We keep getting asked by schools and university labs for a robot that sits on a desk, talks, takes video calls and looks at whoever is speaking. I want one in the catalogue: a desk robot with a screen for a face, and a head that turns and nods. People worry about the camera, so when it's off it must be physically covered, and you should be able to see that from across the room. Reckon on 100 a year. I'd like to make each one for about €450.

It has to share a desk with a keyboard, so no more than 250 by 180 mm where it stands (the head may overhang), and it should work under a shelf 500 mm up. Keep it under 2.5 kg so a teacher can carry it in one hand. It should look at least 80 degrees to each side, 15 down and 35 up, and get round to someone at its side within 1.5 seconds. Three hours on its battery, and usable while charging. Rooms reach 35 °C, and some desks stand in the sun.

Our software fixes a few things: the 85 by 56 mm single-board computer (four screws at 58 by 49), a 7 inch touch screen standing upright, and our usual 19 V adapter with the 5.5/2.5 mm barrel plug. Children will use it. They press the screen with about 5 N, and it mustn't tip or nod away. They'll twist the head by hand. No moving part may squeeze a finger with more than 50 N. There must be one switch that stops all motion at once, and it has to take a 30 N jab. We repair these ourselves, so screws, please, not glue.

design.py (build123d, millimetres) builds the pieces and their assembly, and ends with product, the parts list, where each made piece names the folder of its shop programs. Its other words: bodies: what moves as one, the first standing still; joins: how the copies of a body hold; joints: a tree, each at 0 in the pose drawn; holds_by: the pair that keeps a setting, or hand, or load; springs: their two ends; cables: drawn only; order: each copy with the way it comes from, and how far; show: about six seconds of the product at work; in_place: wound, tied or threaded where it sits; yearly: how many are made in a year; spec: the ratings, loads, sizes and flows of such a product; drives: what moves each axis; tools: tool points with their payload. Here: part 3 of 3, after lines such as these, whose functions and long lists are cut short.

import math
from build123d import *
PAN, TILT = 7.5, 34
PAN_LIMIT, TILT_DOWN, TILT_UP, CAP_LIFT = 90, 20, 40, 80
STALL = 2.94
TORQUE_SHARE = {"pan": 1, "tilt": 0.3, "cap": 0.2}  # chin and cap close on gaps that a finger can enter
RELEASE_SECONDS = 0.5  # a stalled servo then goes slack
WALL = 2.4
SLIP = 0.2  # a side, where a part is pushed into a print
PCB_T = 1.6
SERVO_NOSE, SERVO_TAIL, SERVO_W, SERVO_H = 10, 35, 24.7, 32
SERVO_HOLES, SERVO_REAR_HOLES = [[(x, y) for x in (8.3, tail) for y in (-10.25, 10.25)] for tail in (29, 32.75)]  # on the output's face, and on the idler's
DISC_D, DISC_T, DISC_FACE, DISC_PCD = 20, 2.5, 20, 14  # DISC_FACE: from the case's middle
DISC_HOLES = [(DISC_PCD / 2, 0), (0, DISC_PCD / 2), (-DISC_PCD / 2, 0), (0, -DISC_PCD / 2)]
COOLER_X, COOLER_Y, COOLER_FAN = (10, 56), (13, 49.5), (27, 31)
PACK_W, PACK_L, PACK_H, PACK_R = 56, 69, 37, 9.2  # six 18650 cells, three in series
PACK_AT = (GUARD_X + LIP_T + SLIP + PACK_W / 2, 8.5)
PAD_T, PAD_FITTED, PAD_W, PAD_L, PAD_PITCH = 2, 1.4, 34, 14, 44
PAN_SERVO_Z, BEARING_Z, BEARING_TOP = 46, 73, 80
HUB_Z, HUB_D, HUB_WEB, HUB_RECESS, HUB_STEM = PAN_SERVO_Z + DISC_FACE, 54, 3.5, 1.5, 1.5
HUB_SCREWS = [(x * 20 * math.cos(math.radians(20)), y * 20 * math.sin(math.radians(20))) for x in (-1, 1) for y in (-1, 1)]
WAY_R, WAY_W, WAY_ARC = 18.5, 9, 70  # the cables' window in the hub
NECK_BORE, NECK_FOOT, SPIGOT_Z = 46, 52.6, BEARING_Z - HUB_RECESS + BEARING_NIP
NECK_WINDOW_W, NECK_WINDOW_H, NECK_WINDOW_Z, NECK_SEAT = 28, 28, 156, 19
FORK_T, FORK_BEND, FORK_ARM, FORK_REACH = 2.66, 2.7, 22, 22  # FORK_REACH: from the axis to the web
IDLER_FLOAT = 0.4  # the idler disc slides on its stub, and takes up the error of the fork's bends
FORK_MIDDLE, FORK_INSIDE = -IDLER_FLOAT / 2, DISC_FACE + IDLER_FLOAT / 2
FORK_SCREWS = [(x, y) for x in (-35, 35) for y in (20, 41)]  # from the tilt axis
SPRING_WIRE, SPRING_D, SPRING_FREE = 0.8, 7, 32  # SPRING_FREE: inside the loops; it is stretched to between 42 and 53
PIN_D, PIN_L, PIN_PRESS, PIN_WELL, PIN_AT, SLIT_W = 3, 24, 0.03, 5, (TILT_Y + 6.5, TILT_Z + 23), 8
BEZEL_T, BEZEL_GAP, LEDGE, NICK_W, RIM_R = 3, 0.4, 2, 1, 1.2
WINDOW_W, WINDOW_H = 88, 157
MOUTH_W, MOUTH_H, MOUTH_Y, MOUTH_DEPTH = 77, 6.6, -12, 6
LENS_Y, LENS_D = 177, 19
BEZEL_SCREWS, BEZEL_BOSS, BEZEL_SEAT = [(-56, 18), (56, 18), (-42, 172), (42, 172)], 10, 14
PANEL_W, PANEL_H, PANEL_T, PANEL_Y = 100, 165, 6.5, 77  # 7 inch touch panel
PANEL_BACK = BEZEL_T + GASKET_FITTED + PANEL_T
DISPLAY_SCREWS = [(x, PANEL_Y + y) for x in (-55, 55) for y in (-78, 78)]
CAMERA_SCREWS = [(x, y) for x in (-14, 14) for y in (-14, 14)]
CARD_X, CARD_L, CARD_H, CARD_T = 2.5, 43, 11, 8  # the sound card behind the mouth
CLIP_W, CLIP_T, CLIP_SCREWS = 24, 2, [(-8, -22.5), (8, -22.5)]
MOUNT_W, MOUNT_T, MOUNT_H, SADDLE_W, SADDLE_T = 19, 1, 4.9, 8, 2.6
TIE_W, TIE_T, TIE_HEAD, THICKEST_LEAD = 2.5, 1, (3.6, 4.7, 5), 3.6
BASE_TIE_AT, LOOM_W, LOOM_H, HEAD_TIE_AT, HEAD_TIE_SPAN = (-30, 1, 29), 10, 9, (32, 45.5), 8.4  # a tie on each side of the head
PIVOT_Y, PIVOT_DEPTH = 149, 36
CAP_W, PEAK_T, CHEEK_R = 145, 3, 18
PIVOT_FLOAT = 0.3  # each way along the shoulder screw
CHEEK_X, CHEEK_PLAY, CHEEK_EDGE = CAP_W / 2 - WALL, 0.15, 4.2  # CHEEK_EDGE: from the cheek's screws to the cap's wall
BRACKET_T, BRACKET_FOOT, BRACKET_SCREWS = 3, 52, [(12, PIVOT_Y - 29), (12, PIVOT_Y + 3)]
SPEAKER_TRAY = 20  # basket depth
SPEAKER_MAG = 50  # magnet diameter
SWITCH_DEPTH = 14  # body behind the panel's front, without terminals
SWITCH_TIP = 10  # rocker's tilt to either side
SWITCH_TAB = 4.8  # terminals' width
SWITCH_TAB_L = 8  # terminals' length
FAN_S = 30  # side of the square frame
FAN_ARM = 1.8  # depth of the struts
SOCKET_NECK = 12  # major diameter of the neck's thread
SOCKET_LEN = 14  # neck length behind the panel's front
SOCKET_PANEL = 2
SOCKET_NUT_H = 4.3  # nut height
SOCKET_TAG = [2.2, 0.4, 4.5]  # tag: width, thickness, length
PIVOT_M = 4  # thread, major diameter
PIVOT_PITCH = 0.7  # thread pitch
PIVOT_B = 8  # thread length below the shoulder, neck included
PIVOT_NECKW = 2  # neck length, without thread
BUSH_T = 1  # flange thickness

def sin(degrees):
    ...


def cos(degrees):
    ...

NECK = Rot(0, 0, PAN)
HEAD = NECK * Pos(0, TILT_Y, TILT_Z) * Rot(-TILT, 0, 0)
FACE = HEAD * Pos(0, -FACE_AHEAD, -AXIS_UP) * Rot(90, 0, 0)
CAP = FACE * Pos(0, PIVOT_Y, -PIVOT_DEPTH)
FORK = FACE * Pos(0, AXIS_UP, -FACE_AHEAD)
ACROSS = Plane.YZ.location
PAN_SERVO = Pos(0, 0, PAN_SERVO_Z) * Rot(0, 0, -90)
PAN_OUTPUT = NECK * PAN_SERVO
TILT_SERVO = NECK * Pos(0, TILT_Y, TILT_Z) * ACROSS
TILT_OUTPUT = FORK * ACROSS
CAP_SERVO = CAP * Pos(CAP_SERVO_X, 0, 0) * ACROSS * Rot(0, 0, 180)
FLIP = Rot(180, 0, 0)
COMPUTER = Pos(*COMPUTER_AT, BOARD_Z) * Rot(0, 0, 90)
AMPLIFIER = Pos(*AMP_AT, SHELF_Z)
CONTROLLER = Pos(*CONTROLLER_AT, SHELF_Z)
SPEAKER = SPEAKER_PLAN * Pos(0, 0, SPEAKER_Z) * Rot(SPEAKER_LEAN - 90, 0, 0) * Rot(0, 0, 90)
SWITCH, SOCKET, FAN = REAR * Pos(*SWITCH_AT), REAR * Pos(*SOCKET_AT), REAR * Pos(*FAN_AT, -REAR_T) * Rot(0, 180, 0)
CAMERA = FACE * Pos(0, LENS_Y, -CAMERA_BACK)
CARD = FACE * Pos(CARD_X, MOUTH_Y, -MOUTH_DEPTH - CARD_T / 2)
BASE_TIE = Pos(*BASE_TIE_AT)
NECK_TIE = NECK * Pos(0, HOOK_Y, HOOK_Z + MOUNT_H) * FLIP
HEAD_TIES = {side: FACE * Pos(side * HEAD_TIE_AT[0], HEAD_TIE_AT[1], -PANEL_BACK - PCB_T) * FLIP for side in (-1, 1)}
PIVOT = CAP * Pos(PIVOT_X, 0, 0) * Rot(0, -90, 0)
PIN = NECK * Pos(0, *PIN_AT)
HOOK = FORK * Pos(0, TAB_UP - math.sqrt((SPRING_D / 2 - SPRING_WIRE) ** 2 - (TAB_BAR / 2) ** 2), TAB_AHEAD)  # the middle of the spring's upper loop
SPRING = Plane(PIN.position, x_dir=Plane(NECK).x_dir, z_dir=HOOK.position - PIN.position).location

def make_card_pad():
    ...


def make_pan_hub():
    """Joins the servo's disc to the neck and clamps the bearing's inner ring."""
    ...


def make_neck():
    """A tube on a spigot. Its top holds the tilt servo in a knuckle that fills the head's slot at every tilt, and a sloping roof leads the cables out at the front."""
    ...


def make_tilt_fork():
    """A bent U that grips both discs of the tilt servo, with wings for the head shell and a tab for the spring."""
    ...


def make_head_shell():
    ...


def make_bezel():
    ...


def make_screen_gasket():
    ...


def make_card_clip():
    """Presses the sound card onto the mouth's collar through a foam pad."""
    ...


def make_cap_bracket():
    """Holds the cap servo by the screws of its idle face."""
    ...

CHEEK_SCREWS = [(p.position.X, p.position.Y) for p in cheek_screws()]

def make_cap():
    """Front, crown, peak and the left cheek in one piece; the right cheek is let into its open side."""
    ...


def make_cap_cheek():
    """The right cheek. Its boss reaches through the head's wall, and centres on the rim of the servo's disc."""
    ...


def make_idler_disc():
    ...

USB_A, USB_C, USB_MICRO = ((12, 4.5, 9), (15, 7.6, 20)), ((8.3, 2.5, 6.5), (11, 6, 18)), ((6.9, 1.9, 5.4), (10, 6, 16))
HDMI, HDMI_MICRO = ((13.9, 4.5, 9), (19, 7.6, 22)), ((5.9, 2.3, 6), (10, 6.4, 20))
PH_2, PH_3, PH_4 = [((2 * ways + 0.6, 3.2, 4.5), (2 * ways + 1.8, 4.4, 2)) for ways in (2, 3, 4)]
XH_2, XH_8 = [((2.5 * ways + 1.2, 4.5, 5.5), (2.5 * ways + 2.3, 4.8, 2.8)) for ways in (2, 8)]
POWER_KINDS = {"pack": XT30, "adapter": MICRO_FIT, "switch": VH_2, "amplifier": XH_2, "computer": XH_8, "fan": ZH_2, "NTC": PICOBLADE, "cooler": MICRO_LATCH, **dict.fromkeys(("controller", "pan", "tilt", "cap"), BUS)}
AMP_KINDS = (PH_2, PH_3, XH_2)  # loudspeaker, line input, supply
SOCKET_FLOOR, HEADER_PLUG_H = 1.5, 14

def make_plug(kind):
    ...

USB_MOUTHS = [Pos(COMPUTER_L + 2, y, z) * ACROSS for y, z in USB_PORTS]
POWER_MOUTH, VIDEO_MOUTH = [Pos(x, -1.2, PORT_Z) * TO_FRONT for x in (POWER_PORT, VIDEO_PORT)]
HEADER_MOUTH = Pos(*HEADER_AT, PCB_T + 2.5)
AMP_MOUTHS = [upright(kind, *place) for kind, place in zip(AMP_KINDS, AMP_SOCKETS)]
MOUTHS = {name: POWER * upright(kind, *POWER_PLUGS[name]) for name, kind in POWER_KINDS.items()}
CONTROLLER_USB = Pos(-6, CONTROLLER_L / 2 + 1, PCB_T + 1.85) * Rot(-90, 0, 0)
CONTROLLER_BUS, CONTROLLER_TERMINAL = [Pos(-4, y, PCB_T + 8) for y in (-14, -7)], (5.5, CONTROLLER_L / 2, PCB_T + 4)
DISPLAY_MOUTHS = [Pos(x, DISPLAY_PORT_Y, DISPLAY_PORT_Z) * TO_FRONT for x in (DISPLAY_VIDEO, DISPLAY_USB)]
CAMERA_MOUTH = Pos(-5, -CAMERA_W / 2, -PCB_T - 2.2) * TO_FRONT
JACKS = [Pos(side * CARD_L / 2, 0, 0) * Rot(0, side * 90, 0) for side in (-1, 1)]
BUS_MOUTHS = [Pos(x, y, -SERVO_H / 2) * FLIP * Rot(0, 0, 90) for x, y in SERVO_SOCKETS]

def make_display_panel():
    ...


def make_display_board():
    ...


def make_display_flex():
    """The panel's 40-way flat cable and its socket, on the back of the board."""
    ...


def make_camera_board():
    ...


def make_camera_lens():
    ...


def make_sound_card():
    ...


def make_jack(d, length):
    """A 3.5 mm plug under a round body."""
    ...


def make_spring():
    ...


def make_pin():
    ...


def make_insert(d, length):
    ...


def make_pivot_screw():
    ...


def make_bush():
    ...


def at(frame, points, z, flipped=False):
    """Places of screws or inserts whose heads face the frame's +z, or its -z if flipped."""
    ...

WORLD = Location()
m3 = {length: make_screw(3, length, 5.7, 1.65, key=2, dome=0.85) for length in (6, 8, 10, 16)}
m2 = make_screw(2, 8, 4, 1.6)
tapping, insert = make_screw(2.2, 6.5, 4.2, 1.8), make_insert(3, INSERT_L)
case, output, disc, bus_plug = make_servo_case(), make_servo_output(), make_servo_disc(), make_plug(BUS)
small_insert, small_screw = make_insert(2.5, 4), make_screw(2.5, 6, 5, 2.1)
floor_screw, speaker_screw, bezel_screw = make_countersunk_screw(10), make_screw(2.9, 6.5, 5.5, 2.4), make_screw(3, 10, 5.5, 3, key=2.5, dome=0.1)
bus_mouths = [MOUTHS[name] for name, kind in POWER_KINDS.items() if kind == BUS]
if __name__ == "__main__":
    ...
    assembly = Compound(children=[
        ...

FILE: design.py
        *[p * Pos(0, 0, DISC_FACE) * m3[6] for p in (PAN_OUTPUT, TILT_OUTPUT, CAP_SERVO)],  # Centre screw
        *[p * bus_plug for p in (*[servo * BUS_MOUTHS[0] for servo in (PAN_SERVO, TILT_SERVO, CAP_SERVO)], CONTROLLER * CONTROLLER_BUS[0], *bus_mouths)],  # Bus plug
        *[p * m2 for p in at(PAN_SERVO, SERVO_HOLES, SERVO_H / 2 + WALL)],  # Pan servo screw
        NECK * make_pan_hub(),  # Pan hub-1
        *[p * m3[6] for p in at(NECK, DISC_HOLES, HUB_Z + HUB_WEB)],  # Pan disc screw
        *[p * m3[10] for p in at(NECK, HUB_SCREWS, HUB_Z + HUB_STEM, True)],  # Hub screw
        NECK * make_neck(),  # Neck-1
        *[p * insert for p in at(NECK, HUB_SCREWS, SPIGOT_Z, True)],  # Neck insert
        *[p * m2 for p in at(TILT_SERVO, SERVO_HOLES[2:], NECK_SEAT) + at(TILT_SERVO, SERVO_REAR_HOLES[2:], -NECK_SEAT, True)],  # Tilt servo screw
        PIN * Pos(-PIN_L / 2, 0, 0) * ACROSS * make_pin(),  # Spring pin-1
        SPRING * make_spring(),  # Balance spring-1
        TILT_OUTPUT * FLIP * Pos(0, 0, IDLER_FLOAT) * make_idler_disc(),  # Idler disc-1
        FORK * make_tilt_fork(),  # Tilt fork-1
        *[p * m3[6] for side in (1, -1) for p in at(TILT_OUTPUT, DISC_HOLES, FORK_MIDDLE + side * (FORK_INSIDE + FORK_T), side < 0)],  # Tilt disc screw
        *[p * m3[8] for p in at(FORK, FORK_SCREWS, FORK_REACH + FORK_T)],  # Fork screw
        FACE * make_head_shell(),  # Head shell-1

        *[p * insert for p in at(FORK, FORK_SCREWS, FORK_REACH) + at(FACE, BRACKET_SCREWS, -BRACKET_FOOT)],  # Head insert
        FACE * make_cap_bracket(),  # Cap servo bracket-1
        *[p * m3[8] for p in at(FACE, BRACKET_SCREWS, -PIVOT_DEPTH - SERVO_W / 2)],  # Bracket screw
        *[p * m2 for p in at(CAP_SERVO, SERVO_REAR_HOLES, -SERVO_H / 2 - BRACKET_T, True)],  # Cap servo screw
        FACE * make_bezel(),  # Bezel-1
        *[p * insert for p in at(FACE, BEZEL_SCREWS, -BEZEL_BOSS, True)],  # Bezel insert
        *[p * small_insert for p in at(FACE, DISPLAY_SCREWS, -PANEL_BACK, True)],  # Display insert
        *[p * bezel_screw for p in at(FACE, BEZEL_SCREWS, -BEZEL_SEAT, True)],  # Bezel screw
        FACE * Pos(0, 0, -BEZEL_T) * make_screen_gasket(),  # Screen gasket-1
        FACE * make_display_panel(),  # Display panel-1
        FACE * make_display_board(),  # Display board-1
        FACE * make_display_flex(),  # Display flex-1
        *[p * small_screw for p in at(FACE, DISPLAY_SCREWS, -PANEL_BACK - PCB_T, True)],  # Display screw
        FACE * DISPLAY_MOUTHS[0] * make_plug(HDMI),  # HDMI plug-1
        FACE * DISPLAY_MOUTHS[1] * make_plug(USB_MICRO),  # Micro USB plug-1
        CAMERA * make_camera_board(),  # Camera board-1
        CAMERA * make_camera_lens(),  # Camera lens-1
        *[p * tapping for p in at(CAMERA, CAMERA_SCREWS, -PCB_T, True)],  # Camera screw
        CAMERA * CAMERA_MOUTH * make_plug(PH_4),  # Camera plug-1
        CARD * make_sound_card(),  # Sound card-1
        CARD * JACKS[0] * make_jack(6, 17),  # Audio plug-1
        CARD * JACKS[1] * make_jack(7, 14),  # Microphone-1
        FACE * Pos(0, MOUTH_Y, -MOUTH_DEPTH - CARD_T - PAD_FITTED) * make_card_pad(),  # Sound card pad-1
        FACE * make_card_clip(),  # Sound card clip-1
        *[p * tapping for p in at(FACE, CLIP_SCREWS, -MOUTH_DEPTH - 3 - CLIP_T, True)],  # Clip screw
        CAP * make_cap(),  # Cap-1
        CAP * make_cap_cheek(),  # Cap cheek-1
        *[p * insert for p in at(CAP * ACROSS, CHEEK_SCREWS, CHEEK_X)],  # Cap insert
        *[p * m3[8] for p in at(CAP * ACROSS, CHEEK_SCREWS, CAP_W / 2)],  # Cheek screw
        *[p * m3[16] for p in at(CAP * ACROSS, DISC_HOLES, CAP_W / 2)],  # Cap disc screw
        PIVOT * make_insert(4, 8),  # Pivot insert-1
        PIVOT * Pos(0, 0, BUSH_T + PIVOT_FLOAT) * FLIP * make_bush(),  # Cap bush-1
        PIVOT * make_pivot_screw(),  # Shoulder screw-1
    ])


def copies(name, first, last=None):
    """Name-1 to Name-first, or Name-first to Name-last."""
    return [f"{name}-{k}" for k in (range(first, last + 1) if last else range(1, first + 1))]


def one(*names):
    return [f"{name}-1" for name in names]


def point(frame, x=0, y=0, z=0):
    return [round(v, 3) for v in (frame * Pos(x, y, z)).position]


def way(frame, x, y, z):
    return [round(v, 5) for v in ((frame * Pos(x, y, z)).position - frame.position).normalized()]


def put(what, source, travel):
    return {"put": what, "from": source, "travel": travel}


def printed(folder, finish):
    return {"folder": folder, "material": "PETG", "finish": finish}


def unit(name, material, finish, grams, **more):
    return {"bought": name, "material": material, "finish": finish, "grams": grams, **more}


def tapped(d, pitch, points, a, b):
    return [{"male": False, "d": d, "pitch": pitch, "from": [x, y, a], "to": [x, y, b]} for x, y in points]


def run(body, frame, *stations):
    """Points of a cable on one body: each station is a place and a heading in the frame."""
    return [[body, point(frame, *place), way(frame, *heading)] for place, heading in stations]


def out_of(body, mouth, length):
    return run(body, mouth, ((0, 0, length), (0, 0, 1)))


def into(body, mouth, length):
    return run(body, mouth, ((0, 0, length), (0, 0, -1)))


def via(*places, body="base", frame=WORLD):
    """Points whose headings follow from their neighbours."""
    return [[body, point(frame, *place), None] for place in places]


def from_board(name):
    return out_of("base", MOUTHS[name], POWER_KINDS[name][1][2])


def to_amplifier(k):
    return into("base", AMPLIFIER * AMP_MOUTHS[k], AMP_KINDS[k][1][2])


def in_loom(right, up, stations=None):
    """From the post round the service loop, so far to the right of the loom's middle and above it."""
    return run("base", WORLD, *[(tuple(Vector(place) + Vector(heading).cross(Vector(Z)) * right + Vector(Z) * up), heading) for place, heading in LOOM[:stations]])


def to_the_neck(right, up):
    return in_loom(right, up) + run("neck", NECK, *[((-up, WAY_R - right, z), Z) for z in (HUB_Z + HUB_STEM, BEARING_TOP + 10)])


def through_tie(body, tie, x, heading, reach):
    """Over a tie's saddle, at x in the row of leads."""
    return run(body, tie, *[((x, heading[1] * y, MOUNT_H + THICKEST_LEAD / 2), heading) for y in (-reach, reach)])


def over_the_tilt(side, x):
    """From the neck's tie round the slack loop to the head's tie on that side, x outward from the middle of that side's three leads."""
    loop = []
    for body, frame, (u, v, w), (du, dv, dw) in TILT_LOOP:
        loop += run(body, frame, ((side * (u + 1.2 * x * abs(dv)), v - math.copysign(1.2 * du, dv) * x, w), (side * du, dv, dw)))
    return through_tie("neck", NECK_TIE, side * (HEAD_TIE_SPAN / 2 + x), Y, TIE_W) + loop + through_tie("head", HEAD_TIES[side], side * x, NY, SADDLE_W / 2)


def turn_back(side, x, r):
    """Past the head's tie, a half turn outward and down toward the sound card."""
    u, v, w = HEAD_TIE_AT[0] + x + r, HEAD_TIE_AT[1] + SADDLE_W / 2, -PANEL_BACK - PCB_T - MOUNT_H - THICKEST_LEAD / 2
    return run("head", FACE, *[((side * (u - r * cos(angle)), v + r * sin(angle), w), (side * sin(angle), cos(angle), 0)) for angle in (45, 90, 135, 180)])


def in_neck(*places):
    return via(*places, body="neck", frame=NECK)


def in_head(*places):
    return via(*places, body="head", frame=FACE)


def headed(parts):
    route = [p for part in parts for p in part]
    steps = [(Vector(b[1]) - Vector(a[1])).normalized() for a, b in zip(route, route[1:])]
    return [[body, place, heading or way(WORLD, *(steps[k - 1] + steps[k]))] for k, (body, place, heading) in enumerate(route)]


def cable(d, colour, *parts):
    return {"d": d, "finish": f"{colour} rubber", "through": headed(parts)}


def pair(d, first, last, *parts):
    """A red and a black wire side by side; first and last are the steps from the one to the other at the two ends."""
    route, apart = headed(parts), [Vector(first)]
    for _, _, heading in route[1:-1]:
        apart.append((apart[-1] - Vector(heading) * apart[-1].dot(Vector(heading))).normalized() * (d + SLIP))
    return [cable(d, colour, [[body, point(WORLD, *(Vector(place) + step * side / 2)), heading] for (body, place, heading), step in zip(route, apart + [Vector(last)])]) for side, colour in ((-1, "red"), (1, "black"))]


X, Y, Z, NX, NY = (1, 0, 0), (0, 1, 0), (0, 0, 1), (-1, 0, 0), (0, -1, 0)
USB_ENDS = [out_of("base", COMPUTER * mouth, USB_A[1][2]) for mouth in USB_MOUTHS]
# One loom is all that joins the floor to the shell. It rises through a free turn of 230 over the power board, which is the pan joint's slack and lets the floor lie beside the shell
LOOM = [(point(BASE_TIE, 0, y, MOUNT_H + LOOM_H / 2), NY) for y in (SADDLE_W / 2, -SADDLE_W / 2)] + [
    ((-45, -18, 40), NX), ((-69, -18, 42), NX), ((-85, -34, 45), NY), ((-69, -50, 47), X), ((-42, -50, 49), X), ((-24, -32, 50), Y), ((-24, 3, 50), Y), ((-14, 16, 52), (0.95, 0.3, 0.2))]
# Six leads cross the tilt joint, three to each side. All are tied in the neck and again in the head, with 80 free between the ties, which are 63 apart when the head looks up
# and 50 when it looks down. The slack bows out behind the display, at a radius of 15 or more and clear of the window's sill, so that a nod pulls on no plug
TILT_LOOP = [("neck", NECK, (6, -34, 158), (0.45, -0.9, 0)), ("head", FACE, (30, 29, -17), (0.4, 0.9, -0.2))]
CABLES = [
    # video, touch, camera, sound card and sound, from the base to the head
    cable(THICKEST_LEAD, "black", out_of("base", COMPUTER * VIDEO_MOUTH, HDMI_MICRO[1][2]), via((64, -42, 22), (57, -45, 40), (33, -30, 46), (18, 8, 33), (4, 22, 32), (-17, 23, 34)),
          to_the_neck(-1.8, -2.7), in_neck((3, 4, 129)), over_the_tilt(1, -2.3), into("head", FACE * DISPLAY_MOUTHS[0], HDMI[1][2])),
    cable(3, "black", USB_ENDS[1], via((19, 50, 29), (11, 48, 40), (-3, 31, 44), (-23, 17, 39)),
          to_the_neck(-1.7, 0.8), in_neck((-1, 5, 133)), over_the_tilt(-1, -2.6), into("head", FACE * DISPLAY_MOUTHS[1], USB_MICRO[1][2])),
    cable(3, "black", USB_ENDS[3], via((9, 53, 30), (14, 48, 46), (-2, 33, 54), (-27, 17, 41)),
          to_the_neck(1.7, 0.4), in_neck((-5, 2, 135)), over_the_tilt(-1, 0.5), in_head((-18, 100, -18)), into("head", CAMERA * CAMERA_MOUTH, PH_4[1][2])),
    cable(3, "black", USB_ENDS[2], via((-1, 50, 18), (-12, 49, 23), (-24, 28, 28), (-30, 14, 34)),
          to_the_neck(1.7, -3), in_neck((9, 4, 124)), over_the_tilt(1, 2.7),
          turn_back(1, 2.7, 10), in_head((48, 22, -17), (45, -1, -23), (25, -10, -27)), into("head", CARD * Pos(14, 0, -CARD_T / 2) * FLIP, 0)),
    cable(2, "grey", out_of("base", AMPLIFIER * AMP_MOUTHS[1], PH_3[1][2]), via((53, -34, 76), (36, -33, 71), (25, -21, 51), (19, 2, 38), (1, 19, 38), (-20, 17, 41)),
          to_the_neck(-2.8, 3.4), in_neck((-8, 3, 139)), over_the_tilt(-1, 3.1),
          turn_back(-1, 3.1, 8), in_head((-48, 19, -16), (-50, -4, -14)), into("head", CARD * JACKS[0], 17)),
    # each servo has a bus lead and a fuse of its own; then the controller's bus and USB leads
    cable(1.5, "orange", from_board("pan"), via((-54, -5, 29), (-35, 9, 23), (-34, 11, 37)), in_loom(2.8, 3.4, -2), via((-18, -24, 48), (-14, -29, 31), (-10, -24, 23)), into("base", PAN_SERVO * BUS_MOUTHS[0], 1)),
    cable(1.5, "orange", from_board("tilt"), via((-65, -6, 28), (-56, 2, 29), (-35, 11, 41)), to_the_neck(1, 3.4), in_neck((-12, 2, 136)), run("neck", NECK, ((-21.8, -3.5, 175.5), Z)), into("neck", TILT_SERVO * BUS_MOUTHS[0], 1)),
    cable(1.5, "orange", from_board("cap"), via((-66, 0, 46), (-51, -2, 50), (-33, 10, 44)), to_the_neck(-0.8, 3.4), in_neck((-6, 14, 112), (-1, -4, 130), (4.5, -9, 150)), over_the_tilt(1, 0.35),
          in_head((32, 70, -19), (24, 95, -25), (-3, 112, -38), (-1, 132, -39)), into("head", CAP_SERVO * BUS_MOUTHS[0], 1)),
    cable(1.5, "orange", from_board("controller"), via((-42, -13, 31), (-27, -29, 36), (-5, -47, 36), (26, -53, 49), (47, -25, 76), (55, -13, 74)), into("base", CONTROLLER * CONTROLLER_BUS[0], 1)),
    cable(3, "black", USB_ENDS[0], via((29, 53, 18), (46, 56, 29), (55, 58, 49)), into("base", CONTROLLER * CONTROLLER_USB, USB_C[1][2])),
    # the pack and its thermistor, the switch, the adapter's socket and the fan
    *pair(2.4, (0, -5, 0), (0, 0, 4), from_board("pack"), via((-34, -54, 40), (-1, -48, 40), (53, -51, 26), (69, -45, 26)), run("base", WORLD, ((76, PACK_AT[1] - PACK_L / 2, 28), Y))),
    cable(1.2, "white", from_board("NTC"), via((-44, -36, 29), (-27, -44, 35), (10, -48, 32), (41, -37, 29)), run("base", WORLD, ((46, PACK_AT[1] - PACK_L / 2, 28), Y))),
    *pair(2.4, (0, 4, 0), [7 * v for v in way(SWITCH, 0, 1, 0)], from_board("switch"), via((-31, -25, 40), (-19, -8, 35), (-16, 11, 28), (-16, 21, 28), (-15, 38, 33)),
          run("base", SWITCH, ((SWITCH_TAB / 2, 0, 3 - SWITCH_DEPTH - SWITCH_TAB_L), NX))),
    *pair(1.6, (0, -3, 0), [-4 * v for v in way(SOCKET, 0, 1, 0)], from_board("adapter"), via((-91, -27, 38), (-62, -29, 33), (-40, -20, 27), (-27, -9, 26), (-21, 12, 29), (-20, 37, 19), (-16, 47, 17)),
          run("base", SOCKET, ((SOCKET_TAG[0] / 2, -2, -SOCKET_LEN - 3), NX))),
    *pair(1, (1.5, 0, 0), (1.2, 0, 0), from_board("fan"), via((-35, -13, 28), (-23, -4, 34), (-27, 16, 25), (-13, 37, 13), (2, 48, 9), (22, 59, 11)), run("base", FAN, ((0, -FAN_S / 2, FAN_ARM), Y))),
    # the computer's supply, its signals and its cooler's fan, the amplifier's supply, and the loudspeaker
    *pair(1.6, (5, 0, 0), (0, 5, 0), out_of("base", MOUTHS["computer"] * Pos(-5, 0), XH_8[1][2]), via((-59, -58, 36), (-47, -58, 42), (-32, -57, 41)), into("base", COMPUTER * HEADER_MOUTH * Pos(-21.6, 1.27), HEADER_PLUG_H)),
    cable(1.5, "yellow", out_of("base", MOUTHS["computer"] * Pos(5, 0), XH_8[1][2]), via((-52, -56, 30), (-41, -51, 39), (-25, -50, 37)), into("base", COMPUTER * HEADER_MOUTH * Pos(-16.5, -1.27), HEADER_PLUG_H)),
    *pair(1, (2, 0, 0), (0, 0, -1.2), from_board("cooler"), via((-68, -61, 28), (-50, -64, 28), (-26, -65, 22), (-12, -64, 19)), run("base", COMPUTER, ((COOLER_X[0], COOLER_FAN[1] + 6, PCB_T + 6), X))),
    *pair(1.4, (-2.5, 0, 0), (-2.5, 0, 0), from_board("amplifier"), via((-95, -34, 39), (-60, -46, 33), (0, -40, 31), (41, -28, 49), (54, -36, 74)), to_amplifier(2)),
    *pair(1.4, (2, 0, 0), [6 * v for v in way(SPEAKER, 1, 0, 0)], out_of("base", AMPLIFIER * AMP_MOUTHS[0], PH_2[1][2]), via((43, -26, 73), (30, -24, 61), (27, -5, 44), (20, 16, 35), (5, 30, 31), (-16, 37, 29)),
          run("base", SPEAKER, ((0, -SPEAKER_MAG / 2 - 6, -SPEAKER_TRAY - 1.5), Z))),
]

WHITE, BLUE, GREY = "#ecebe9 plastic", "#4a649f plastic", "#b9bcc0 plastic"
SERVO = "serial bus servo STS3215, 12 V, 1:345, 2.94 N m stall, 12-bit magnetic encoder, stored torque limit and overload release"
DISPLAY = "7 inch IPS touch display 1024 x 600 with HDMI driver board, 5 V 2.5 W"
PI = "single-board computer Raspberry Pi 4, 4 GB, with 32 GB card and fan cooler, 5 V 6 W"
WEBCAM = "USB camera module 1920 x 1080, 32 x 32, M12 lens, 5 V 1 W"
LOUDSPEAKER = "full-range loudspeaker 78 x 78 x 34, 4 ohm, 10 W"
RING = "thin section bearing 50 x 65 x 7, radial, 6.1 kN"
ROCKER = "round rocker switch, hole 20, on-off, 10 A 250 V"
BARREL = "DC barrel socket, panel 5.5 x 2.5, M12, 24 V 5 A"
BLOWER = "axial fan 30 x 30 x 10, 12 V 0.8 W, 7 m3/h"
TIE = "cable tie 2.5 x 100, nylon, 80 N"
STANDARD = {  # centre, disc and hub screws are bought with a locking patch, which their plain names leave out
    "INSERT M3x6": ("Base insert", "Post insert", "Panel insert", "Baffle insert", "Neck insert", "Head insert", "Bezel insert", "Cap insert"), "INSERT M2.5x4": ("Computer insert", "Display insert"), "INSERT M4x8": ("Pivot insert",),
    "ISO7380 M3x6": ("Centre screw", "Pan disc screw", "Tilt disc screw"),
    "ISO7380 M3x8": ("Fork screw", "Bracket screw", "Cheek screw"), "ISO7380 M3x10": ("Clamp screw", "Hub screw"), "ISO7380 M3x16": ("Cradle screw", "Cap disc screw", "Fan screw"),
    "ISO10642 M3x10": ("Floor screw",), "ISO4762 M3x10": ("Bezel screw",), "ISO7045 M2x8": ("Pan servo screw", "Tilt servo screw", "Cap servo screw"), "ISO7045 M2.5x6": ("Computer screw", "Display screw"),
    "TAPPING 2.2x6.5": ("Controller screw", "Amplifier screw", "Power board screw", "Camera screw", "Clip screw"), "TAPPING 2.9x6.5": ("Speaker screw",), "FOOT 10x5": ("Foot",),
    "ISO4032 M3": ("Fan nut",), "ISO2338 3x24": ("Spring pin",), "ORING 60x2.5": ("Bearing O-ring",),
}
BOARD_PAIRS = {
    "Pack": ("XT30, 2-way, 15 A", 1), "Adapter": ("Micro-Fit, 2-way, 5 A", 0.5), "Switch": ("JST VH, 2-way, 10 A", 0.6), "Amplifier": ("JST XH, 2-way, 3 A", 0.2),
    "Computer lead": ("JST XH, 8-way, 3 A", 0.7), "Fan": ("JST ZH, 2-way, 1 A", 0.1), "Thermistor": ("PicoBlade, 2-way, 1 A", 0.1), "Cooler": ("Micro-Latch, 2-way, 2 A", 0.15),
    "Bus": ("servo bus 5264, 3-way, 3 A", 0.3),
}
BOARD_SOCKETS, BOARD_PLUGS = [f"{name} socket-1" for name in BOARD_PAIRS] + copies("Bus socket", 2, 4), [f"{name} plug-1" for name in BOARD_PAIRS if name != "Bus"] + copies("Bus plug", 5, 8)
UP, DOWN, BACK, RIGHT = [0, 0, 1], [0, 0, -1], [0, 1, 0], [1, 0, 0]
OUT, IN, HEAD_RIGHT, HEAD_LEFT, HEAD_UP, HEAD_DOWN = [way(FACE, *v) for v in ((0, 0, 1), (0, 0, -1), (1, 0, 0), (-1, 0, 0), (0, 1, 0), (0, -1, 0))]
PANEL_OUT, PANEL_IN = way(SWITCH, 0, 0, 1), way(SWITCH, 0, 0, -1)
SPEAKER_PARTS = one("Speaker frame", "Speaker magnet", "Speaker cone", "Speaker terminals")
DISPLAY_PARTS = one("Display panel", "Display board", "Display flex")

product = {
    "name": "Desk robot with a screen face",
    "yearly": 100,
    "pieces": {
        "Base shell": printed("base_shell", WHITE),
        "Floor plate": printed("floor_plate", WHITE),
        "Neck": printed("neck", WHITE),
        "Head shell": printed("head_shell", WHITE),
        "Bezel": printed("bezel", WHITE),
        "Cap": printed("cap", BLUE),
        "Cap cheek": printed("cap_cheek", BLUE),
        "Rear panel": printed("rear_panel", WHITE),
        "Speaker baffle": printed("speaker_baffle", GREY),
        "Cap servo bracket": printed("cap_bracket", GREY),
        "Sound card clip": printed("card_clip", WHITE),
        "Pan cradle": printed("pan_cradle", GREY),
        "Pan hub": printed("pan_hub", GREY),
        "Battery clamp": printed("battery_clamp", GREY),
        "Tilt fork": {"folder": "tilt_fork", "material": "aluminium 5052-H32", "finish": "black anodised aluminium"},
        "Front plate": {"folder": "front_plate", "material": "steel", "finish": "zinc steel"},
        "Screen gasket": {"folder": "screen_gasket", "material": "foam", "finish": "black foam"},
        "Battery pad": {"folder": "battery_pad", "material": "foam", "finish": "black foam"},
        "Sound card pad": {"folder": "card_pad", "material": "foam", "finish": "black foam"},
        "Power board": {"folder": "power_board", "material": "FR4", "finish": "green"},
        "Servo case": unit(SERVO, "PA6-GF30", "black plastic", 53, threads=tapped(2, 0.4, SERVO_HOLES, SERVO_H / 2, SERVO_H / 2 - 6.5) + tapped(2, 0.4, SERVO_REAR_HOLES, -SERVO_H / 2, 6.5 - SERVO_H / 2)),
        "Servo output": unit(SERVO, "steel", "brass", 1.8, threads=tapped(3, 0.5, [(0, 0)], DISC_FACE - 1, DISC_FACE - 8)),
        "Servo disc": unit("servo disc 25T, 20 mm, 4 x M3 on 14", "aluminium", "aluminium", 2, threads=tapped(3, 0.5, DISC_HOLES, DISC_FACE, DISC_FACE - DISC_T)),
        "Idler disc": unit("servo idler disc, 20 mm, 4 x M3 on 14", "aluminium", "aluminium", 2, threads=tapped(3, 0.5, DISC_HOLES, DISC_FACE, DISC_FACE - DISC_T)),
        "Bearing outer ring": unit(RING, "bearing steel", "ground steel", 23.6),
        "Bearing inner ring": unit(RING, "bearing steel", "ground steel", 20.7),
        "Bearing balls": unit(RING, "steel balls in a brass cage", "brass", 6.9),
        "Cap bush": unit("flanged plain bush 5 x 7 x 5, flange 11, plastic", "filled pa6 with solid lubricant", "dark grey plastic", 0.22),
        "Shoulder screw": unit("low-head shoulder screw 5 x 6, M4, head 9 x 2, with locking patch", "alloy steel 10.9", "blackened steel", 2.5, threads=[{"male": True, "d": PIVOT_M, "pitch": PIVOT_PITCH, "from": [0, 0, -PIVOT_NECKW], "to": [0, 0, -PIVOT_B]}]),
        "Display panel": unit(DISPLAY, "glass", "#7db9ec plastic", 175),
        "Display board": unit(DISPLAY, "FR4", "#17407c plastic", 55),
        "Display flex": unit(DISPLAY, "polyimide", "#c47a1e plastic", 1),
        "Camera board": unit(WEBCAM, "FR4", "#1f6b3a plastic", 5),
        "Camera lens": unit(WEBCAM, "PC", "black plastic", 7),
        "Sound card": unit("USB sound card with lead, 3.5 mm in and out, 5 V 0.3 W", "ABS", "black plastic", 8),
        "Microphone": unit("plug-in electret microphone, 3.5 mm", "brass", "gold", 4),
        "Computer board": unit(PI, "FR4", "#1f7a3f plastic", 22),
        "Computer sockets": unit(PI, "steel", "nickel", 24),
        "Computer cooler": unit(PI, "aluminium", "black anodised aluminium", 24),
        "Servo controller": unit("serial bus servo controller board, USB, 12 V 0.05 A", "FR4", "#17407c plastic", 14),
        "Amplifier": unit("class D mono amplifier board, 12 V, 10 W into 4 ohm", "FR4", "#a3231f plastic", 6),
        "Battery": unit("lithium-ion battery pack 3S2P 18650, 11.1 V 5800 mAh 15 A, with protection board and thermistor", "lithium-ion cells in shrink sleeve", "#2a6fc2 plastic", 295),
        "Speaker frame": unit(LOUDSPEAKER, "zinc steel", "zinc steel", 112),
        "Speaker magnet": unit(LOUDSPEAKER, "hard ferrite", "black ferrite", 62),
        "Speaker cone": unit(LOUDSPEAKER, "paper", "black paper", 3, flexible=True),
        "Speaker terminals": unit(LOUDSPEAKER, "tinned brass on fibre board", "tin", 0.52),
        "Switch body": unit(ROCKER, "pa6", "black plastic", 4.1),
        "Switch rocker": unit(ROCKER, "pc", "black plastic", 1.6),
        "Charging socket": unit(BARREL, "pa6, glass-filled", "black plastic", 2, threads=[{"male": True, "d": SOCKET_NECK, "pitch": 1, "from": [0, 0, -SOCKET_LEN], "to": [0, 0, 0]}]),
        "Socket contacts": unit(BARREL, "brass, nickel-plated", "nickel", 0.55),
        "Socket nut": unit(BARREL, "brass, nickel-plated", "nickel", 2, threads=tapped(SOCKET_NECK, 1, [(0, 0)], -SOCKET_PANEL - SOCKET_NUT_H, -SOCKET_PANEL)),
        "USB-A plug": unit("USB-A plug, moulded on its lead", "PVC", "black plastic", 5),
        "USB-C plug": unit("USB-C plug, moulded on its lead", "PVC", "black plastic", 2.5),
        "Micro USB plug": unit("micro USB plug, moulded on its lead", "PVC", "black plastic", 2),
        "HDMI plug": unit("HDMI plug, moulded on its lead", "PVC", "black plastic", 7),
        "Micro HDMI plug": unit("micro HDMI plug, moulded on its lead", "PVC", "black plastic", 3),
        "Audio plug": unit("3.5 mm jack plug on its lead", "brass", "nickel", 3),
        **{f"{name} {half}": unit(f"keyed {half} {family}", "PA6", "white plastic", grams) for name, (family, grams) in BOARD_PAIRS.items() for half in ("socket", "plug")},
        "Speaker plug": unit("2-way plug JST PH, keyed", "PA6", "white plastic", 0.1),
        "Line plug": unit("3-way plug JST PH, keyed", "PA6", "white plastic", 0.15),
        "Camera plug": unit("4-way plug JST PH, keyed", "PA6", "white plastic", 0.2),
        "Header plug": unit("40-way crimp housing, 2 x 20 at 2.54, keyed, 3 A", "PA6", "black plastic", 3),
        "Fan frame": unit(BLOWER, "pbt, glass-filled", "black plastic", 5.2),
        "Fan rotor": unit(BLOWER, "pbt, glass-filled, on a steel ring magnet", "dark grey plastic", 3.6),
        "Balance spring": unit(f"extension spring {SPRING_WIRE} x {SPRING_D}, free length {SPRING_FREE}, full loops, 0.7 N/mm, 3 N initial tension", "spring steel", "zinc steel", 2),
        "Tie mount": unit("self-adhesive cable tie mount 19 x 19", "PA6", "black plastic", 0.6),
        **{f"{place} cable tie": unit(TIE, "pa66", "natural white nylon", 0.2, flexible=True) for place in ("Base", "Neck", "Head")},
        **{name: {"bought": size} for size, names in STANDARD.items() for name in names},
    },
    "bodies": {
        "base": ["Base shell-1"],
        "rocker": ["Switch rocker-1"],
        "neck": [*one("Neck", "Pan hub", "Bearing inner ring", "Servo output", "Servo disc", "Centre screw"), "Servo case-2", "Bus plug-2", *one("Spring pin", "Balance spring", "Neck cable tie"),
                 *copies("Pan disc screw", 4), *copies("Hub screw", 4), *copies("Neck insert", 4), *copies("Tilt servo screw", 4)],
        "head": [*one("Head shell", "Bezel", "Tilt fork", "Idler disc", "Cap servo bracket", "Screen gasket", "HDMI plug", "Micro USB plug", "Camera board", "Camera lens", "Camera plug",
                      "Sound card", "Audio plug", "Microphone", "Sound card pad", "Sound card clip", "Pivot insert", "Shoulder screw"), *DISPLAY_PARTS, *copies("Tie mount", 2), *copies("Head cable tie", 2),
                 "Servo output-2", "Servo disc-2", "Centre screw-2", "Servo case-3", "Bus plug-3", *copies("Tilt disc screw", 8), *copies("Fork screw", 4), *copies("Head insert", 6),
                 *copies("Bracket screw", 2), *copies("Cap servo screw", 4), *copies("Bezel insert", 4), *copies("Display insert", 4), *copies("Bezel screw", 4), *copies("Display screw", 4), *copies("Camera screw", 4), *copies("Clip screw", 2)],
        "cap": [*one("Cap", "Cap cheek", "Cap bush"), "Servo output-3", "Servo disc-3", "Centre screw-3", *copies("Cap disc screw", 4), *copies("Cap insert", 3), *copies("Cheek screw", 3)],
    },
    "joins": [
        # The bush and the spring's pin are true press fits. The knurled inserts are melted in, and the plugs are held by their sockets' springs
        *[[c, host, "press"] for host, held in (
            ("Base shell-1", copies("Base insert", 8)), ("Floor plate-1", copies("Post insert", 3) + copies("Computer insert", 4)), ("Neck-1", copies("Neck insert", 4) + one("Spring pin")),
            ("Rear panel-1", copies("Panel insert", 2)), ("Speaker baffle-1", copies("Baffle insert", 2)),
            ("Head shell-1", copies("Head insert", 6) + one("Pivot insert")), ("Bezel-1", copies("Bezel insert", 4) + copies("Display insert", 4)), ("Cap-1", copies("Cap insert", 3) + one("Cap bush")),
            ("Computer sockets-1", copies("USB-A plug", 4) + one("Micro HDMI plug", "Header plug")), ("Amplifier-1", ["Amplifier plug-2", *one("Speaker plug", "Line plug")]),
            ("Servo controller-1", ["USB-C plug-1", "Bus plug-4"]), *[(f"Servo case-{k}", [f"Bus plug-{k}"]) for k in (1, 2, 3)],
            ("Display board-1", one("HDMI plug", "Micro USB plug")), ("Camera board-1", one("Camera plug")), ("Sound card-1", one("Audio plug", "Microphone"))) for c in held],
        *[[plug, socket, "press"] for plug, socket in zip(BOARD_PLUGS, BOARD_SOCKETS)],
        *[[socket, "Power board-1", "solder"] for socket in BOARD_SOCKETS],
        *[[c, "Floor plate-1", "glue"] for c in copies("Foot", 4) + copies("Battery pad", 2)],  # feet, foam and the tie mounts are self-adhesive
        *[[c, "Battery clamp-1", "glue"] for c in copies("Battery pad", 3, 4)],
        ["Sound card pad-1", "Sound card clip-1", "glue"],
        *[[c, "Display board-1", "glue"] for c in copies("Tie mount", 2)],
        ["Base cable tie-1", "Floor plate-1", "tie"],
        ["Neck cable tie-1", "Neck-1", "tie"],
        *[[f"Head cable tie-{k}", f"Tie mount-{k}", "tie"] for k in (1, 2)],
        ["Screen gasket-1", "Bezel-1", "glue"],
        ["Computer sockets-1", "Computer board-1", "solder"],
        ["Computer cooler-1", "Computer board-1", "glue"],  # thermal tape
        ["Camera lens-1", "Camera board-1", "glue"],
        ["Display panel-1", "Display board-1", "glue"],  # taped together as sold
        ["Display flex-1", "Display board-1", "solder"],  # the socket is soldered, and the flat cable is latched in it
        ["Switch body-1", "Rear panel-1", "snap"],
    ],
    "joints": [
        {"name": "pan", "type": "hinge", "on": "base", "moves": "neck", "at": [0, 0, BEARING_Z], "axis": UP, "range": [-PAN_LIMIT - PAN, PAN_LIMIT - PAN]},
        {"name": "tilt", "type": "hinge", "on": "neck", "moves": "head", "at": point(HEAD), "axis": HEAD_LEFT, "range": [-TILT_DOWN - TILT, TILT_UP - TILT]},
        {"name": "cap", "type": "hinge", "on": "head", "moves": "cap", "at": point(CAP), "axis": HEAD_LEFT, "range": [0, CAP_LIFT]},
        {"name": "power", "type": "hinge", "on": "base", "moves": "rocker", "at": point(SWITCH), "axis": way(SWITCH, -1, 0, 0), "range": [0, 2 * SWITCH_TIP], "holds_by": one("Switch rocker", "Switch body")},
    ],
    # The spring carries the head's weight to within 0.08 N m at every tilt, cap up or down, so the idle gear train (0.2 N m) holds the head where it is when the power goes.
    "springs": [{"copy": "Balance spring-1", "from": ["neck", point(PIN)], "to": ["head", point(HOOK)]}],
    # Rated, peak and speed are the servo's own, and plugs, leads, fuses and pack bear all three stalled at once. In use each is held to its stored torque limit, which slows it in proportion.
    # - Tilt, 0.88 N m: the chin's notch, on a lever of 69, presses a finger with 13 N at the most. A touch of 5 N at the top of the screen and what the spring leaves ask 0.64 N m.
    # - Cap, 0.59 N m: it presses a finger on the forehead with 21 N at a gap of 12 and 32 N at 8, or with some 10 N once friction is counted. Its weight asks 0.05 N m.
    "drives": [{"joint": joint, "by": [f"Servo case-{k}", f"Servo output-{k}"], "rated": 0.98, "peak": STALL, "speed": 270, "brake": False,
                "torque_limit": round(share * STALL, 2), "release_seconds": RELEASE_SECONDS} for k, (joint, share) in enumerate(TORQUE_SHARE.items(), 1)],
    "tools": [{"on": "Camera lens-1", "at": point(FACE, 0, LENS_Y), "payload_kg": 0}],
    # Supply rails, and what reaches each part
    # - Adapter, 19 V (18 to 24), 2.2 A: from the socket to J2 of the power board, then a 3 A fuse, a clamp and a blocking diode; the socket is dead without the adapter.
    #   It takes the 5 V converter off the pack, and feeds it and the charger (12.55 V, 1.5 A, ended by a timer), which charges only while the pack's thermistor on J11 reads 0 to 40 C.
    # - Pack, 11.1 V (9 to 12.6), 15 A: J1, then a 15 A fuse and the level sensor's shunt. At the worst it gives 3 x 2.7 + 1 + 0.1 + 1.8 = 11 A.
    # - Switched, 11.1 V, 9.2 A: through the 10 A rocker on J3, which is the stop and cuts the drives, and a transistor that opens once the computer has shut down.
    #   Each branch has its own fuse: 3 A for each servo (J5 to J7) and the controller (J4), 2 A for the amplifier (J8), which drives the loudspeaker, 0.5 A for the fan (J10).
    # - Servo bus, 11.1 V and data: a three-wire lead with 3 A plugs from the board to each servo; the board joins their data wires to the controller's.
    #   Each servo has its driver and encoder inside, draws 0.9 A at its rated torque and 2.7 A stalled without its limit, and lets go after half a second of stall; none has a brake.
    # - 5 V, 3.5 A: the converter, behind a 3 A fuse from the pack, on two pins of J9 to the computer's header, and by a 0.5 A fuse and J12 to the fan on the computer's cooler (0.15 A).
    #   By USB the computer feeds the display and its touch sensor (0.5 A), the camera (0.2 A), the sound card with the microphone, and the servo controller's logic.
    #   Video goes by HDMI, sound by a screened lead from the card to the amplifier.
    #   The rocker starts the converter. On J9 the computer reads the rocker and holds the converter on, and lets go after it has shut down, at switch-off or on a flat pack.
    #   Its hold passes through the board's off-timer, which ends it about 40 seconds after switch-off, so the rocker also stops and restarts a computer that hangs.
    # - 3.3 V, 1 mA: the level sensor, from its own regulator; its I2C lines go from J9 to the computer's header.
    "cables": CABLES,
    "order": [
        {"group": "pan unit", "steps": [
            {"put": one("Pan cradle")},
            put(one("Servo case", "Servo output"), DOWN, 20), put(copies("Pan servo screw", 4), UP, 30), put(one("Bus plug"), DOWN, 15),
            put(one("Servo disc"), UP, 30), put(one("Centre screw"), UP, 30), put(one("Pan hub"), UP, 30), put(copies("Pan disc screw", 4), UP, 30),
            put(one("Bearing outer ring", "Bearing balls", "Bearing inner ring"), UP, 20), put(one("Bearing O-ring"), UP, 10)]},
        {"group": "face", "steps": [
            {"put": one("Bezel")},
            put(copies("Bezel insert", 4) + copies("Display insert", 4), IN, 15), put(one("Screen gasket"), IN, 25), put(DISPLAY_PARTS, IN, 25), put(copies("Display screw", 4), IN, 20),
            put(one("Camera board", "Camera lens"), IN, 25), put(copies("Camera screw", 4), IN, 15),
            {"group": "clip", "steps": [{"put": one("Sound card clip")}, put(one("Sound card pad"), OUT, 10)]},
            put(one("Sound card"), IN, 20), put(["@clip"], IN, 20), put(copies("Clip screw", 2), IN, 20),
            put(one("Microphone"), HEAD_RIGHT, 40), put(one("Audio plug"), HEAD_LEFT, 40), put(one("HDMI plug", "Micro USB plug", "Camera plug"), HEAD_DOWN, 12),
            put(copies("Tie mount", 2), IN, 15), {"put": copies("Head cable tie", 2), "in_place": "tied"}]},
        {"group": "cap drive", "steps": [
            {"put": one("Cap servo bracket")},
            put(["Servo case-3", "Servo output-3"], HEAD_RIGHT, 30), put(copies("Cap servo screw", 4), HEAD_LEFT, 25), put(["Bus plug-3"], HEAD_LEFT, 25),
            put(["Servo disc-3"], HEAD_RIGHT, 15), put(["Centre screw-3"], HEAD_RIGHT, 15)]},
        {"group": "skull", "steps": [
            {"put": one("Head shell")},
            put(copies("Head insert", 6), OUT, 60), put(one("Pivot insert"), HEAD_LEFT, 15), put(["@cap drive"], OUT, 60), put(copies("Bracket screw", 2), OUT, 60)]},
        {"group": "tilt servo", "steps": [
            {"put": ["Servo case-2", "Servo output-2"]},
            put(["Servo disc-2"], HEAD_RIGHT, 15), put(one("Idler disc"), HEAD_LEFT, 15), put(["Bus plug-2"], HEAD_LEFT, 15)]},

        {"group": "bushed cap", "steps": [{"put": one("Cap")}, put(one("Cap bush"), HEAD_RIGHT, 10), put(copies("Cap insert", 3), HEAD_RIGHT, 10)]},
        {"group": "head", "steps": [
            {"put": one("Neck")},
            put(copies("Neck insert", 4), DOWN, 10), put(["@tilt servo"], way(NECK, 0, -1, 0), 50),
            put(copies("Tilt servo screw", 2), HEAD_RIGHT, 20), put(copies("Tilt servo screw", 3, 4), HEAD_LEFT, 20),
            put(one("Tilt fork"), OUT, 40), put(copies("Tilt disc screw", 4) + ["Centre screw-2"], HEAD_RIGHT, 15), put(copies("Tilt disc screw", 5, 8), HEAD_LEFT, 15),
            {"put": one("Balance spring"), "in_place": "opened"}, put(one("Spring pin"), HEAD_RIGHT, 45),
            {"put": ["@skull"], "path": [[58 * v for v in IN], [0, 0, -220]]},
            put(copies("Fork screw", 4), OUT, 35), put(["@face"], OUT, 30), put(copies("Bezel screw", 4), IN, 65),
            {"put": one("Neck cable tie"), "in_place": "tied"},  # through the notch under the chin, with the head leaning back and the leads drawn down to their marks
            put(["@bushed cap"], HEAD_UP, 110), put(one("Shoulder screw"), HEAD_LEFT, 20),
            put(one("Cap cheek"), HEAD_RIGHT, 20), put(copies("Cheek screw", 3) + copies("Cap disc screw", 4), HEAD_RIGHT, 25)]},
        {"put": one("Base shell")},
        put(copies("Base insert", 8), DOWN, 80), put(["@pan unit"], DOWN, 90), put(copies("Cradle screw", 4), DOWN, 80),
        put(["@head"], UP, 50), put(copies("Hub screw", 4), DOWN, 80),
        {"group": "rear", "steps": [
            {"put": one("Rear panel")},
            put(copies("Panel insert", 2), DOWN, 10), put(one("Switch body", "Switch rocker"), PANEL_OUT, 30), put(one("Charging socket", "Socket contacts"), PANEL_OUT, 30), put(one("Socket nut"), PANEL_IN, 20),
            put(one("Fan frame", "Fan rotor"), PANEL_IN, 20), put(copies("Fan screw", 2), PANEL_OUT, 20), put(copies("Fan nut", 2), PANEL_IN, 10)]},
        {"group": "loudspeaker", "steps": [
            {"put": one("Speaker baffle")},
            put(copies("Baffle insert", 2), DOWN, 10), put(SPEAKER_PARTS, way(SPEAKER, 0, 0, 1), 45), put(copies("Speaker screw", 4), way(SPEAKER, 0, 0, 1), 15)]},
        {"group": "power", "steps": [{"put": one("Power board")}, put(BOARD_SOCKETS, UP, 10)]},
        {"group": "floor", "steps": [
            {"put": one("Floor plate")},
            put(copies("Post insert", 3) + copies("Computer insert", 4), UP, 10), put(copies("Foot", 4), DOWN, 10), put(copies("Battery pad", 2), UP, 50),
            put(one("Computer board", "Computer sockets", "Computer cooler"), UP, 50), put(copies("Computer screw", 4), UP, 30),
            put(["@power"], UP, 40), put(copies("Power board screw", 4), UP, 30),
            put(["@loudspeaker"], UP, 50), put(copies("Floor screw", 7, 8), DOWN, 15),
            put(one("Battery"), UP, 50),
            {"group": "clamp", "steps": [{"put": one("Battery clamp")}, put(copies("Battery pad", 3, 4), DOWN, 10)]},
            put(["@clamp"], UP, 20), put(copies("Clamp screw", 3), UP, 20),
            put(one("Servo controller", "Amplifier"), UP, 20), put(copies("Controller screw", 4) + copies("Amplifier screw", 2), UP, 20),
            # all is wired in the open, with the floor beside the shell: the floor's own leads, then the loom that hangs from the hub, and the pack last
            put(copies("USB-A plug", 4), BACK, 20), put(one("USB-C plug"), BACK, 8), put(one("Micro HDMI plug"), RIGHT, 7), put(["@rear"], UP, 50), put(copies("Floor screw", 5, 6), DOWN, 15),
            put(["Bus plug-4", "Amplifier plug-2", *one("Header plug", "Speaker plug", "Line plug"), *BOARD_PLUGS[1:]], UP, 20),
            {"put": one("Base cable tie"), "in_place": "tied"}, put(BOARD_PLUGS[:1], UP, 20)]},
        put(["@floor"], DOWN, 80), put(one("Front plate"), DOWN, 20), put(copies("Floor screw", 4), DOWN, 15),
    ],
    "show": [
        {"move": {"cap": 55, "tilt": 8 - TILT}, "seconds": 1.4},
        {"move": {"pan": -55, "cap": CAP_LIFT}, "seconds": 0.8},
        {"move": {"pan": 45}, "seconds": 1.1},
        {"move": {"pan": -PAN, "cap": 60}, "seconds": 0.7},
        {"move": {"tilt": -11 - TILT}, "seconds": 0.5},
        {"move": {"tilt": 15 - TILT, "cap": 48}, "seconds": 0.6},
        {"move": {"pan": 0, "tilt": 0, "cap": 0}, "seconds": 1.3},
    ],
    "spec": {
        "grams": 2100, "volts": 11.1, "watts": 18, "run_hours": 3,
        "loads": [{"on": "Display panel-1", "newtons": 5, "way": IN, "at": point(FACE, 0, WINDOW_H - 10, PANEL_T - PANEL_BACK)},  # a finger on the screen
                  {"on": "Switch body-1", "newtons": 30, "way": PANEL_IN, "at": point(SWITCH)},  # a jab on the stop
                  *[{"joint": joint, "newton_metres": STALL} for joint in ("pan", "tilt", "cap")]],  # a hand forces the joint until its servo gives way
    },
}
